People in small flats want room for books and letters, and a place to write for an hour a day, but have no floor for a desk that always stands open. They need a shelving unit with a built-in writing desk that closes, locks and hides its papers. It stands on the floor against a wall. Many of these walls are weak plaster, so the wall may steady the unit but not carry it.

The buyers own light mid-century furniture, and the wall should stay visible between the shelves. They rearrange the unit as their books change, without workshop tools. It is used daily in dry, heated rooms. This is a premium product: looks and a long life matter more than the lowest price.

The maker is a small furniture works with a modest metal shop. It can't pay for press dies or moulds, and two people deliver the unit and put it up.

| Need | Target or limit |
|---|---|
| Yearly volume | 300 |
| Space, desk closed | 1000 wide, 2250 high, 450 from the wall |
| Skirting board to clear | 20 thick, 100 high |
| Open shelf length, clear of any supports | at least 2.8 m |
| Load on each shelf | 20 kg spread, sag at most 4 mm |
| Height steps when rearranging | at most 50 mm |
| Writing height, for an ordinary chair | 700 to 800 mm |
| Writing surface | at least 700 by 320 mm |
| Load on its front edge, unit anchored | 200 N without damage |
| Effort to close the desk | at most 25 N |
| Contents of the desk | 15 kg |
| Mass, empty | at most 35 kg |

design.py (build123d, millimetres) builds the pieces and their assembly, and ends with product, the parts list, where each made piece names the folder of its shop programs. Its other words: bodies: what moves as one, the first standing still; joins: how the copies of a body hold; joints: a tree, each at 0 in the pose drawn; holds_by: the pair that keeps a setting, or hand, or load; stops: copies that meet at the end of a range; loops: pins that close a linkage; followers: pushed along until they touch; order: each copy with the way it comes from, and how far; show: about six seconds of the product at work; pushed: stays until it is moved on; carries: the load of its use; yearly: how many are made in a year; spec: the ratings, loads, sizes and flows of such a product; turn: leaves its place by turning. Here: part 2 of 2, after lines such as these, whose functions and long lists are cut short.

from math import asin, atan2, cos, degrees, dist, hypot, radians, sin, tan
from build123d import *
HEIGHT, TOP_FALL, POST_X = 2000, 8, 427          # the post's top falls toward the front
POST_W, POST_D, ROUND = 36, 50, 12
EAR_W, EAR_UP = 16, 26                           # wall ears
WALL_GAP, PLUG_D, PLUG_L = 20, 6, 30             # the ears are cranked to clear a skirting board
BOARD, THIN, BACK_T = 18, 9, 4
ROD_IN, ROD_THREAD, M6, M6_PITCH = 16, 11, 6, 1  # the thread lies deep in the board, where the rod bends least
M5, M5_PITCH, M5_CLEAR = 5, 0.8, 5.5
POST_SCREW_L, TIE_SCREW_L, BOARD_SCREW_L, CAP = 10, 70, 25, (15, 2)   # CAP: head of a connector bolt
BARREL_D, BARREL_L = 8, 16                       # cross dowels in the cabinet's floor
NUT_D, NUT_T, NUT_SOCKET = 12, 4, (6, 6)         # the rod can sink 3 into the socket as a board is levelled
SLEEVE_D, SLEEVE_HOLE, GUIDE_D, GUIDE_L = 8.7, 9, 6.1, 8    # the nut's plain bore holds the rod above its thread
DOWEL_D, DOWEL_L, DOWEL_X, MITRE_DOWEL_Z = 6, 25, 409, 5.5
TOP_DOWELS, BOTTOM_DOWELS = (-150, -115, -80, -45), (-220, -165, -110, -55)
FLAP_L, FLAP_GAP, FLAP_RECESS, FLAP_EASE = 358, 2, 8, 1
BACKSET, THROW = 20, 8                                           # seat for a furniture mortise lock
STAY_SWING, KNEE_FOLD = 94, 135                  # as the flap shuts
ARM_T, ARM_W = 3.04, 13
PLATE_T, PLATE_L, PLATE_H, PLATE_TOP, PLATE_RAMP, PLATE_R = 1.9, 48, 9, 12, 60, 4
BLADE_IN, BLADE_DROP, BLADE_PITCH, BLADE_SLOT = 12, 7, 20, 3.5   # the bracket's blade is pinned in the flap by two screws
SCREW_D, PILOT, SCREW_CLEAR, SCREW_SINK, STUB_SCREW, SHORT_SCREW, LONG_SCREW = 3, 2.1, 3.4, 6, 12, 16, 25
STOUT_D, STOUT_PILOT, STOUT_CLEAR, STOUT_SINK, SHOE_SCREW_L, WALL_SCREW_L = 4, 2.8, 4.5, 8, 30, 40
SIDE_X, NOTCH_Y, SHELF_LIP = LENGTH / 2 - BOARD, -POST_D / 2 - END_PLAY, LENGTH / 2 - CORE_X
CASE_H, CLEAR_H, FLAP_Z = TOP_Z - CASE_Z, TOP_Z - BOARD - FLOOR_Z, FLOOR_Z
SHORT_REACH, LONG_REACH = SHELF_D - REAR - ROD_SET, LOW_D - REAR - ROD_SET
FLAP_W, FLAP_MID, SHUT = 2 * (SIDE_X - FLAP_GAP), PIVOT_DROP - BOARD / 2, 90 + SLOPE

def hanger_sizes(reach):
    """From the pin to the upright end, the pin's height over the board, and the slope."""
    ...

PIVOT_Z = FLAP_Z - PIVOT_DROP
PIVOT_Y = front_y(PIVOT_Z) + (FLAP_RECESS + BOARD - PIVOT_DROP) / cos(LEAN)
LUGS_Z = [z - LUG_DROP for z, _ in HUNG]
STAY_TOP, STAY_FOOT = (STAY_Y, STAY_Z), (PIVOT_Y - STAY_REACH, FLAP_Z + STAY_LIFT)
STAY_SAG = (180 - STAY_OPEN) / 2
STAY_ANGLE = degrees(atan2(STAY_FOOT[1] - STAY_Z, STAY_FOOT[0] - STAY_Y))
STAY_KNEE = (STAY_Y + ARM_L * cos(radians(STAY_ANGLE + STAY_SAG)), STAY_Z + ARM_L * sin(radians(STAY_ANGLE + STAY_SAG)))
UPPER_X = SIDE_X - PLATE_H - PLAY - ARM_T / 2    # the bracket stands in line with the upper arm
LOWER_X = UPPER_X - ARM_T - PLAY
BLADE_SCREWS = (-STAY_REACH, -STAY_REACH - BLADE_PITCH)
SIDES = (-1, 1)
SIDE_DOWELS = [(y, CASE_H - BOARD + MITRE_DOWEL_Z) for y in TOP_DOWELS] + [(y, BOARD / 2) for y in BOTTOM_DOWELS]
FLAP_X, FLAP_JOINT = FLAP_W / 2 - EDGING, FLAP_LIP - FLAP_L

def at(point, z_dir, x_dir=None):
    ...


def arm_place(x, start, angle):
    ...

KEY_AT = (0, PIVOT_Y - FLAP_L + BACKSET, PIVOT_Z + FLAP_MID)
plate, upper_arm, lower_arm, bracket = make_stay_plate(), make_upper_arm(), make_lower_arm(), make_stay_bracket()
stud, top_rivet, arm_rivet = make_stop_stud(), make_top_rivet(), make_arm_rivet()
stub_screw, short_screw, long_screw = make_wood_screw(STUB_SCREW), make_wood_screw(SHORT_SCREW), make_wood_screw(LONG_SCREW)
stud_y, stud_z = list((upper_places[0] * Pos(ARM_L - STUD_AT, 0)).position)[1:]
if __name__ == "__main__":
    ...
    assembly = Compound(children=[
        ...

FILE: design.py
        *[arm_place(s * LOWER_X, STAY_KNEE, STAY_ANGLE - STAY_SAG) * lower_arm for s in SIDES],  # Lower arm
        *[at((s * (UPPER_X - ARM_T / 2), stud_y, stud_z), (-s, 0, 0)) * stud for s in SIDES],  # Stop stud
        *[arm_place(s * UPPER_X, (STAY_FOOT[0], FLAP_Z), 0) * bracket for s in SIDES],  # Stay bracket

        *[at((s * FLAP_X, PIVOT_Y + y, FLAP_Z - BLADE_DROP), (s, 0, 0)) * long_screw for s in SIDES for y in BLADE_SCREWS],  # Bracket screw
        *[at((s * (SIDE_X - PLATE_H), *STAY_TOP), (-s, 0, 0)) * top_rivet for s in SIDES],  # Top rivet
        *[at((s * (UPPER_X - ARM_T / 2), *pivot), (-s, 0, 0)) * arm_rivet for pivot in (STAY_KNEE, STAY_FOOT) for s in SIDES],  # Arm rivet
    ])


# ---------------------------------------------------------------- the product

UP, DOWN, LEFT, RIGHT, FRONT, BEHIND = [0, 0, 1], [0, 0, -1], [-1, 0, 0], [1, 0, 0], [0, -1, 0], [0, 1, 0]
HANDS = ((1, "Left", LEFT, RIGHT), (2, "Right", RIGHT, LEFT))   # copy, name, outward, inward
INSIDE, OUTSIDE = (RIGHT, LEFT), (LEFT, RIGHT)                  # where a left and a right copy come from


def copies(name, first, last):
    return [f"{name}-{n}" for n in range(first, last + 1)]


def pair(name, n):
    return copies(name, 2 * n - 1, 2 * n)


def put(names, way=UP, travel=40):
    return {"put": [names] if isinstance(names, str) else names, "from": way, "travel": travel}


def made(name, material, finish, **words):
    return {name: {"folder": name.lower().replace(" ", "_"), "material": material, "finish": finish, **words}}


def thread(male, d, start, end):
    return [{"male": male, "d": d, "pitch": {M5: M5_PITCH, M6: M6_PITCH}[d], "from": start, "to": end}]


def rod_thread(reach):
    span, rise, _ = hanger_sizes(reach)
    return thread(True, M6, [0, -span, -rise - ROD_IN], [0, -span, ROD_THREAD - rise - ROD_IN])


def connector_bolt(length):
    return {"bought": f"furniture connector bolt M5 x {length}", "material": "bolt steel 23MnB4", "finish": STEEL,
            "threads": thread(True, M5, [0, 0, 0], [0, 0, -length])}


def wood_screws(d, length, *names):
    """Steel, plated with brass."""
    return {f"{name} screw": {"bought": f"WOOD {d}x{length}", "finish": "brass"} for name in names}


def upright_steps(n, hand):
    return {"group": f"{hand} upright", "steps": [
        put(f"{hand} post-1"), put(f"Leg rail-{n}", FRONT, 60), put(f"Front leg-{n}", FRONT, 60),
        put(f"Wall ear-{n}", BEHIND), put(pair("Ear screw", n), BEHIND)]}


def stay_steps(n, hand, outward, inward):
    return {"group": f"{hand} stay", "steps": [
        put(f"Upper arm-{n}"), put(f"Stop stud-{n}", inward), put(f"Lower arm-{n}", inward), put(f"Arm rivet-{n}", inward),
        put(f"Stay plate-{n}", outward), put(f"Top rivet-{n}", inward),
        put(f"Stay bracket-{n}", outward), put(f"Arm rivet-{n + 2}", inward)]}


def sideways(name, n, ways):
    return [put(copy, way, 60) for copy, way in zip(pair(name, n), ways)]


def pin_steps(level):
    return sideways("Hanger pin", level, INSIDE) + sideways("Post screw", len(LUGS_Z) + level, OUTSIDE)


def shelf_steps(board, level, rods):
    """The post screws draw the supports' shoulders against the posts; levels count from the top."""
    front, *ends = LIPPINGS[board]
    return [{"group": board, "steps": [put(board), *map(put, ends, OUTSIDE), put(front, FRONT), put(pair("Sleeve nut", level), DOWN), put(rods)]},
            *sideways("Rear support", level, INSIDE), put(f"@{board}", FRONT, 400), put(pair("Board screw", level)),
            *sideways("Post screw", level, OUTSIDE), *pin_steps(level)]


LIPPINGS = {**{f"Upper shelf-{n}": [f"Shelf lipping-{n}", *pair("Short lipping", n)] for n in (1, 2, 3)},
            "Low shelf-1": ["Shelf lipping-4", *pair("Long lipping", 1)], "Flap-1": ["Flap lipping-1", *pair("Flap edging", 1)],
            "Cabinet top-1": ["Top lipping-1"], "Cabinet bottom-1": ["Bottom lipping-1"],
            "Left side-1": ["Left lipping-1"], "Right side-1": ["Right lipping-1"]}
KEYWAY = -90                                     # the angle at which the key goes in; a full turn on, it comes out again
TEAK = "mahogany"                                # the red-brown of stained and lacquered teak veneer
BLACK, STEEL = "black paint", "blackened steel"
LOCK = {"bought": "lever mortise lock for furniture, backset 20", "material": "brass C360", "finish": "brass"}

product = {
    "name": "Teak wall unit with drop-front secretary",
    "yearly": 300,
    "pieces": {
        **made("Left post", "beech", BLACK, folder="post"), **made("Right post", "beech", BLACK, folder="post"),
        **made("Leg rail", "beech", BLACK), **made("Front leg", "beech", BLACK),
        **made("Wall ear", "mild steel S235", STEEL),
        **made("Upper shelf", "plywood", TEAK), **made("Low shelf", "plywood", TEAK),
        **made("Cabinet top", "plywood", TEAK), **made("Cabinet bottom", "plywood", TEAK),
        **made("Left side", "plywood", TEAK), **made("Right side", "plywood", TEAK),
        **made("Cabinet back", "plywood", TEAK), **made("Flap", "plywood", TEAK),
        **made("Divider", "teak", TEAK), **made("Inner shelf", "teak", TEAK),
        **made("Shelf lipping", "teak", TEAK), **made("Short lipping", "teak", TEAK), **made("Long lipping", "teak", TEAK),
        **made("Top lipping", "teak", TEAK), **made("Bottom lipping", "teak", TEAK),
        **made("Left lipping", "teak", TEAK), **made("Right lipping", "teak", TEAK),
        **made("Flap lipping", "teak", TEAK), **made("Flap edging", "teak", TEAK), **made("Strike", "brass C260", "brass"),
        **made("Short hanger", "brass C260", "brass", threads=rod_thread(SHORT_REACH)),
        **made("Long hanger", "brass C260", "brass", threads=rod_thread(LONG_REACH)),
        **made("Sleeve nut", "brass C360", "brass", threads=thread(False, M6, [0, 0, NUT_SOCKET[1] - NUT_T], [0, 0, BOARD - GUIDE_L])),
        **made("Hanger pin", "free-cutting steel 11SMnPb30", STEEL),
        **made("Rear support", "free-cutting steel 11SMnPb30", STEEL),
        **made("Stay plate", "brass C260", "brass"), **made("Stay bracket", "brass C260", "brass"),
        **made("Upper arm", "brass C260", "brass"), **made("Lower arm", "brass C260", "brass"),
        **made("Top rivet", "brass C260", "brass", set=True), **made("Arm rivet", "brass C260", "brass", set=True),
        **made("Stop stud", "brass C260", "brass", set=True),
        "Case dowel": {"bought": f"beech dowel {DOWEL_D} x {DOWEL_L}", "material": "beech", "finish": "beech"},
        "Flap stop": {"bought": f"beech dowel {DOWEL_D} x {DOWEL_L}", "material": "beech", "finish": TEAK},
        **{f"{hand} hinge {half}": {"bought": f"cranked pivot hinge for flaps, {hand.lower()} hand", "material": "brass C260", "finish": "brass"}
           for hand in ("Left", "Right") for half in ("leaf", "shoe")},
        "Lock case": LOCK, "Lock bolt": LOCK, "Key": {"bought": "furniture key", "material": "brass C360", "finish": "brass"},
        "Post screw": connector_bolt(POST_SCREW_L), "Tie screw": connector_bolt(TIE_SCREW_L),
        "Cross dowel": {"bought": f"cross dowel M5, {BARREL_D} x {BARREL_L}", "material": "free-cutting steel 11SMnPb30", "finish": STEEL,
                        "threads": thread(False, M5, [-BARREL_D / 2, 0, 0], [BARREL_D / 2, 0, 0])},
        "Wall plug": {"bought": f"nylon wall plug {PLUG_D} x {PLUG_L}", "material": "PA6", "finish": "grey plastic"},
        "Board screw": {"bought": f"ISO7380 M5x{BOARD_SCREW_L}", "finish": STEEL},
        **wood_screws(SCREW_D, STUB_SCREW, "Strike"), **wood_screws(SCREW_D, SHORT_SCREW, "Plate"),
        **wood_screws(SCREW_D, LONG_SCREW, "Ear", "Leaf", "Lock", "Bracket"),
        **wood_screws(STOUT_D, SHOE_SCREW_L, "Shoe"), **wood_screws(STOUT_D, WALL_SCREW_L, "Wall"),
    },
    "bodies": {
        "frame": [],
        "flap": ["Flap-1", *LIPPINGS["Flap-1"], "Left hinge leaf-1", "Right hinge leaf-1", "Lock case-1", *copies("Leaf screw", 1, 4),
                 *pair("Lock screw", 1), *pair("Stay bracket", 1), *copies("Bracket screw", 1, 4), *pair("Arm rivet", 2)],
        "key": ["Key-1"], "bolt": ["Lock bolt-1"],
        **{f"{hand} upper arm": [f"Upper arm-{n}", f"Stop stud-{n}", f"Arm rivet-{n}"] for n, hand, *_ in HANDS},
        **{f"{hand} lower arm": [f"Lower arm-{n}"] for n, hand, *_ in HANDS},
    },

    "joins": [
        *[[part, f"Leg rail-{n}", "glue"] for n, hand, *_ in HANDS for part in (f"{hand} post-1", f"Front leg-{n}")],
        *[[lipping, board, "glue"] for board, lippings in LIPPINGS.items() for lipping in lippings],
        *[[f"{hand} lipping-1", "Top lipping-1", "glue"] for n, hand, *_ in HANDS],
        *[[part, board, "glue"] for board in ("Cabinet top-1", "Cabinet bottom-1")
          for part in ("Left side-1", "Right side-1", "Cabinet back-1", "Divider-1", "Divider-2")],
        *[[tray, divider, "glue"] for tray in copies("Inner shelf", 1, 2) for divider in copies("Divider", 1, 2)],
        *[[f"Case dowel-{(n - 1) * len(SIDE_DOWELS) + i + 1}", part, "glue"] for n, hand, *_ in HANDS for i in range(len(SIDE_DOWELS))
          for part in (f"{hand} side-1", "Cabinet top-1" if i < len(TOP_DOWELS) else "Cabinet bottom-1")],
        *[[stop, "Top lipping-1", "glue"] for stop in copies("Flap stop", 1, 2)],
        *[[rivet, f"{seat}-{n}", "stake"] for n in (1, 2) for rivet, seat in (
            (f"Top rivet-{n}", "Stay plate"), (f"Stop stud-{n}", "Upper arm"), (f"Arm rivet-{n}", "Upper arm"), (f"Arm rivet-{n + 2}", "Stay bracket"))],
    ],
    "joints": [
        {"name": "flap", "type": "hinge", "on": "frame", "moves": "flap", "at": [0, PIVOT_Y, PIVOT_Z], "axis": LEFT,
         "range": [0, SHUT], "holds_by": "hand"},
        {"name": "key", "type": "hinge", "on": "flap", "moves": "key", "at": list(KEY_AT), "axis": DOWN, "range": [KEYWAY, KEYWAY + 360]},
        {"name": "bolt", "type": "slide", "on": "flap", "moves": "bolt", "at": list(KEY_AT), "axis": FRONT, "range": [0, THROW],
         "holds_by": ["Lock case-1", "Lock bolt-1"]},   # by the lock's sprung levers, at either end
        *[{"name": f"{hand} stay", "type": "hinge", "on": "frame", "moves": f"{hand} upper arm",
           "at": [way[0] * UPPER_X, *STAY_TOP], "axis": RIGHT, "range": [0, STAY_SWING]} for n, hand, way, _ in HANDS],
        *[{"name": f"{hand} knee", "type": "hinge", "on": f"{hand} upper arm", "moves": f"{hand} lower arm",
           "at": [way[0] * LOWER_X, *STAY_KNEE], "axis": RIGHT, "range": [-KNEE_FOLD, 0]} for n, hand, way, _ in HANDS],
    ],
    "loops": [{"between": [f"{hand} lower arm", "flap"], "at": [way[0] * LOWER_X, *STAY_FOOT], "axis": RIGHT} for n, hand, way, _ in HANDS],
    "followers": [{"joint": "bolt", "between": ["Lock bolt-1", "Key-1"], "pushed": True}],
    "stops": [
        *[{"joint": "flap", "at": 0, "between": [f"Lower arm-{n}", f"Stop stud-{n}"]} for n in (1, 2)],
        *[{"joint": "flap", "at": SHUT, "between": ["Flap lipping-1", stop]} for stop in pair("Flap stop", 1)],
    ],
    "order": [   # each upright, each board and the case are sprayed once glued, before their fittings go on
        *[upright_steps(n, hand) for n, hand, *_ in HANDS],
        *[stay_steps(*hand) for hand in HANDS],
        {"group": "pigeonholes", "steps": [put("Divider-1"), put(pair("Inner shelf", 1), RIGHT), put("Divider-2", RIGHT)]},
        {"group": "top", "steps": [put("Cabinet top-1"), put("Top lipping-1", FRONT), put(pair("Flap stop", 1), DOWN)]},
        *[{"group": f"{hand} side", "steps": [put(f"{hand} side-1"), put(f"{hand} lipping-1", FRONT)]} for n, hand, *_ in HANDS],
        {"group": "flap", "steps": [
            put("Flap-1"), *sideways("Flap edging", 1, OUTSIDE), put("Flap lipping-1", FRONT),
            put(["Lock case-1", "Lock bolt-1"], FRONT, 50), put(pair("Lock screw", 1), FRONT),
            put("Key-1", DOWN) | {"turn": {"at": list(KEY_AT), "axis": DOWN, "angle": KEYWAY}},
            *[step for n, hand, outward, _ in HANDS for step in (
                put([f"{hand} hinge leaf-1", f"{hand} hinge shoe-1"], outward), put(pair("Leaf screw", n), outward))]]},
        {"group": "cabinet", "steps": [
            put("Cabinet bottom-1"), put("Bottom lipping-1", FRONT), put("Cabinet back-1"), put("@pigeonholes"), put("@top"),
            *[step for n, hand, outward, _ in HANDS for step in (
                put(copies("Case dowel", (n - 1) * len(SIDE_DOWELS) + 1, n * len(SIDE_DOWELS)), outward), put(f"@{hand} side", outward))],
            put("Strike-1", DOWN), put(pair("Strike screw", 1), DOWN), put(pair("Sleeve nut", 4), DOWN),
            *sideways("Rear support", 4, OUTSIDE), put(pair("Board screw", 4)),
            put("@flap", FRONT, 80), put(copies("Shoe screw", 1, 4), DOWN),
            *[step for n, hand, outward, inward in HANDS for step in (
                {"put": [f"@{hand} stay"], "path": [[0, 0, BLADE_IN + 2], [40 * inward[0], 0, 0], [0, -150, 0]]},
                put(pair("Bracket screw", n), outward), put(copies("Plate screw", 3 * n - 2, 3 * n), inward))],
            put(pair("Short hanger", 4))]},
        put("@Left upright"), put("@cabinet", RIGHT, 60), put("@Right upright", RIGHT, 60), *sideways("Post screw", 4, OUTSIDE),
        put(pair("Cross dowel", 1)), *sideways("Tie screw", 1, OUTSIDE), *pin_steps(4),
        *shelf_steps("Low shelf-1", 5, pair("Long hanger", 1)),
        *[step for n in (3, 2, 1) for step in shelf_steps(f"Upper shelf-{n}", n, pair("Short hanger", n))],
        # It stands on its own four feet; last, it is anchored to the wall, so that a lean on the open flap can't tip it
        put(pair("Wall plug", 1), BEHIND), put(pair("Wall screw", 1), FRONT, 50),
    ],
    "show": [{"move": {"flap": SHUT}, "seconds": 2}, {"move": {"key": KEYWAY + 360}, "seconds": 1},
             {"move": {"key": 0}, "seconds": 1}, {"move": {"flap": 0}, "seconds": 2}],
    "carries": [*[{"on": [board], "newtons": 200} for board in (*copies("Upper shelf", 1, 3), "Low shelf-1")],
                {"on": ["Cabinet bottom-1"], "newtons": 150}, {"on": ["Flap-1"], "newtons": 200}],
    "spec": {"size": [2 * (POST_X + CAP[1]) + POST_W, None, HEIGHT + EAR_UP],
             "work": [{"drive": "key", "by": "finger", "out": "bolt", "travel": THROW, "newtons": 5}],
             "loads": [{"on": "Flap lipping-1", "newtons": 200, "way": DOWN, "at": [0, PIVOT_Y - FLAP_L, FLAP_Z]}]},
}
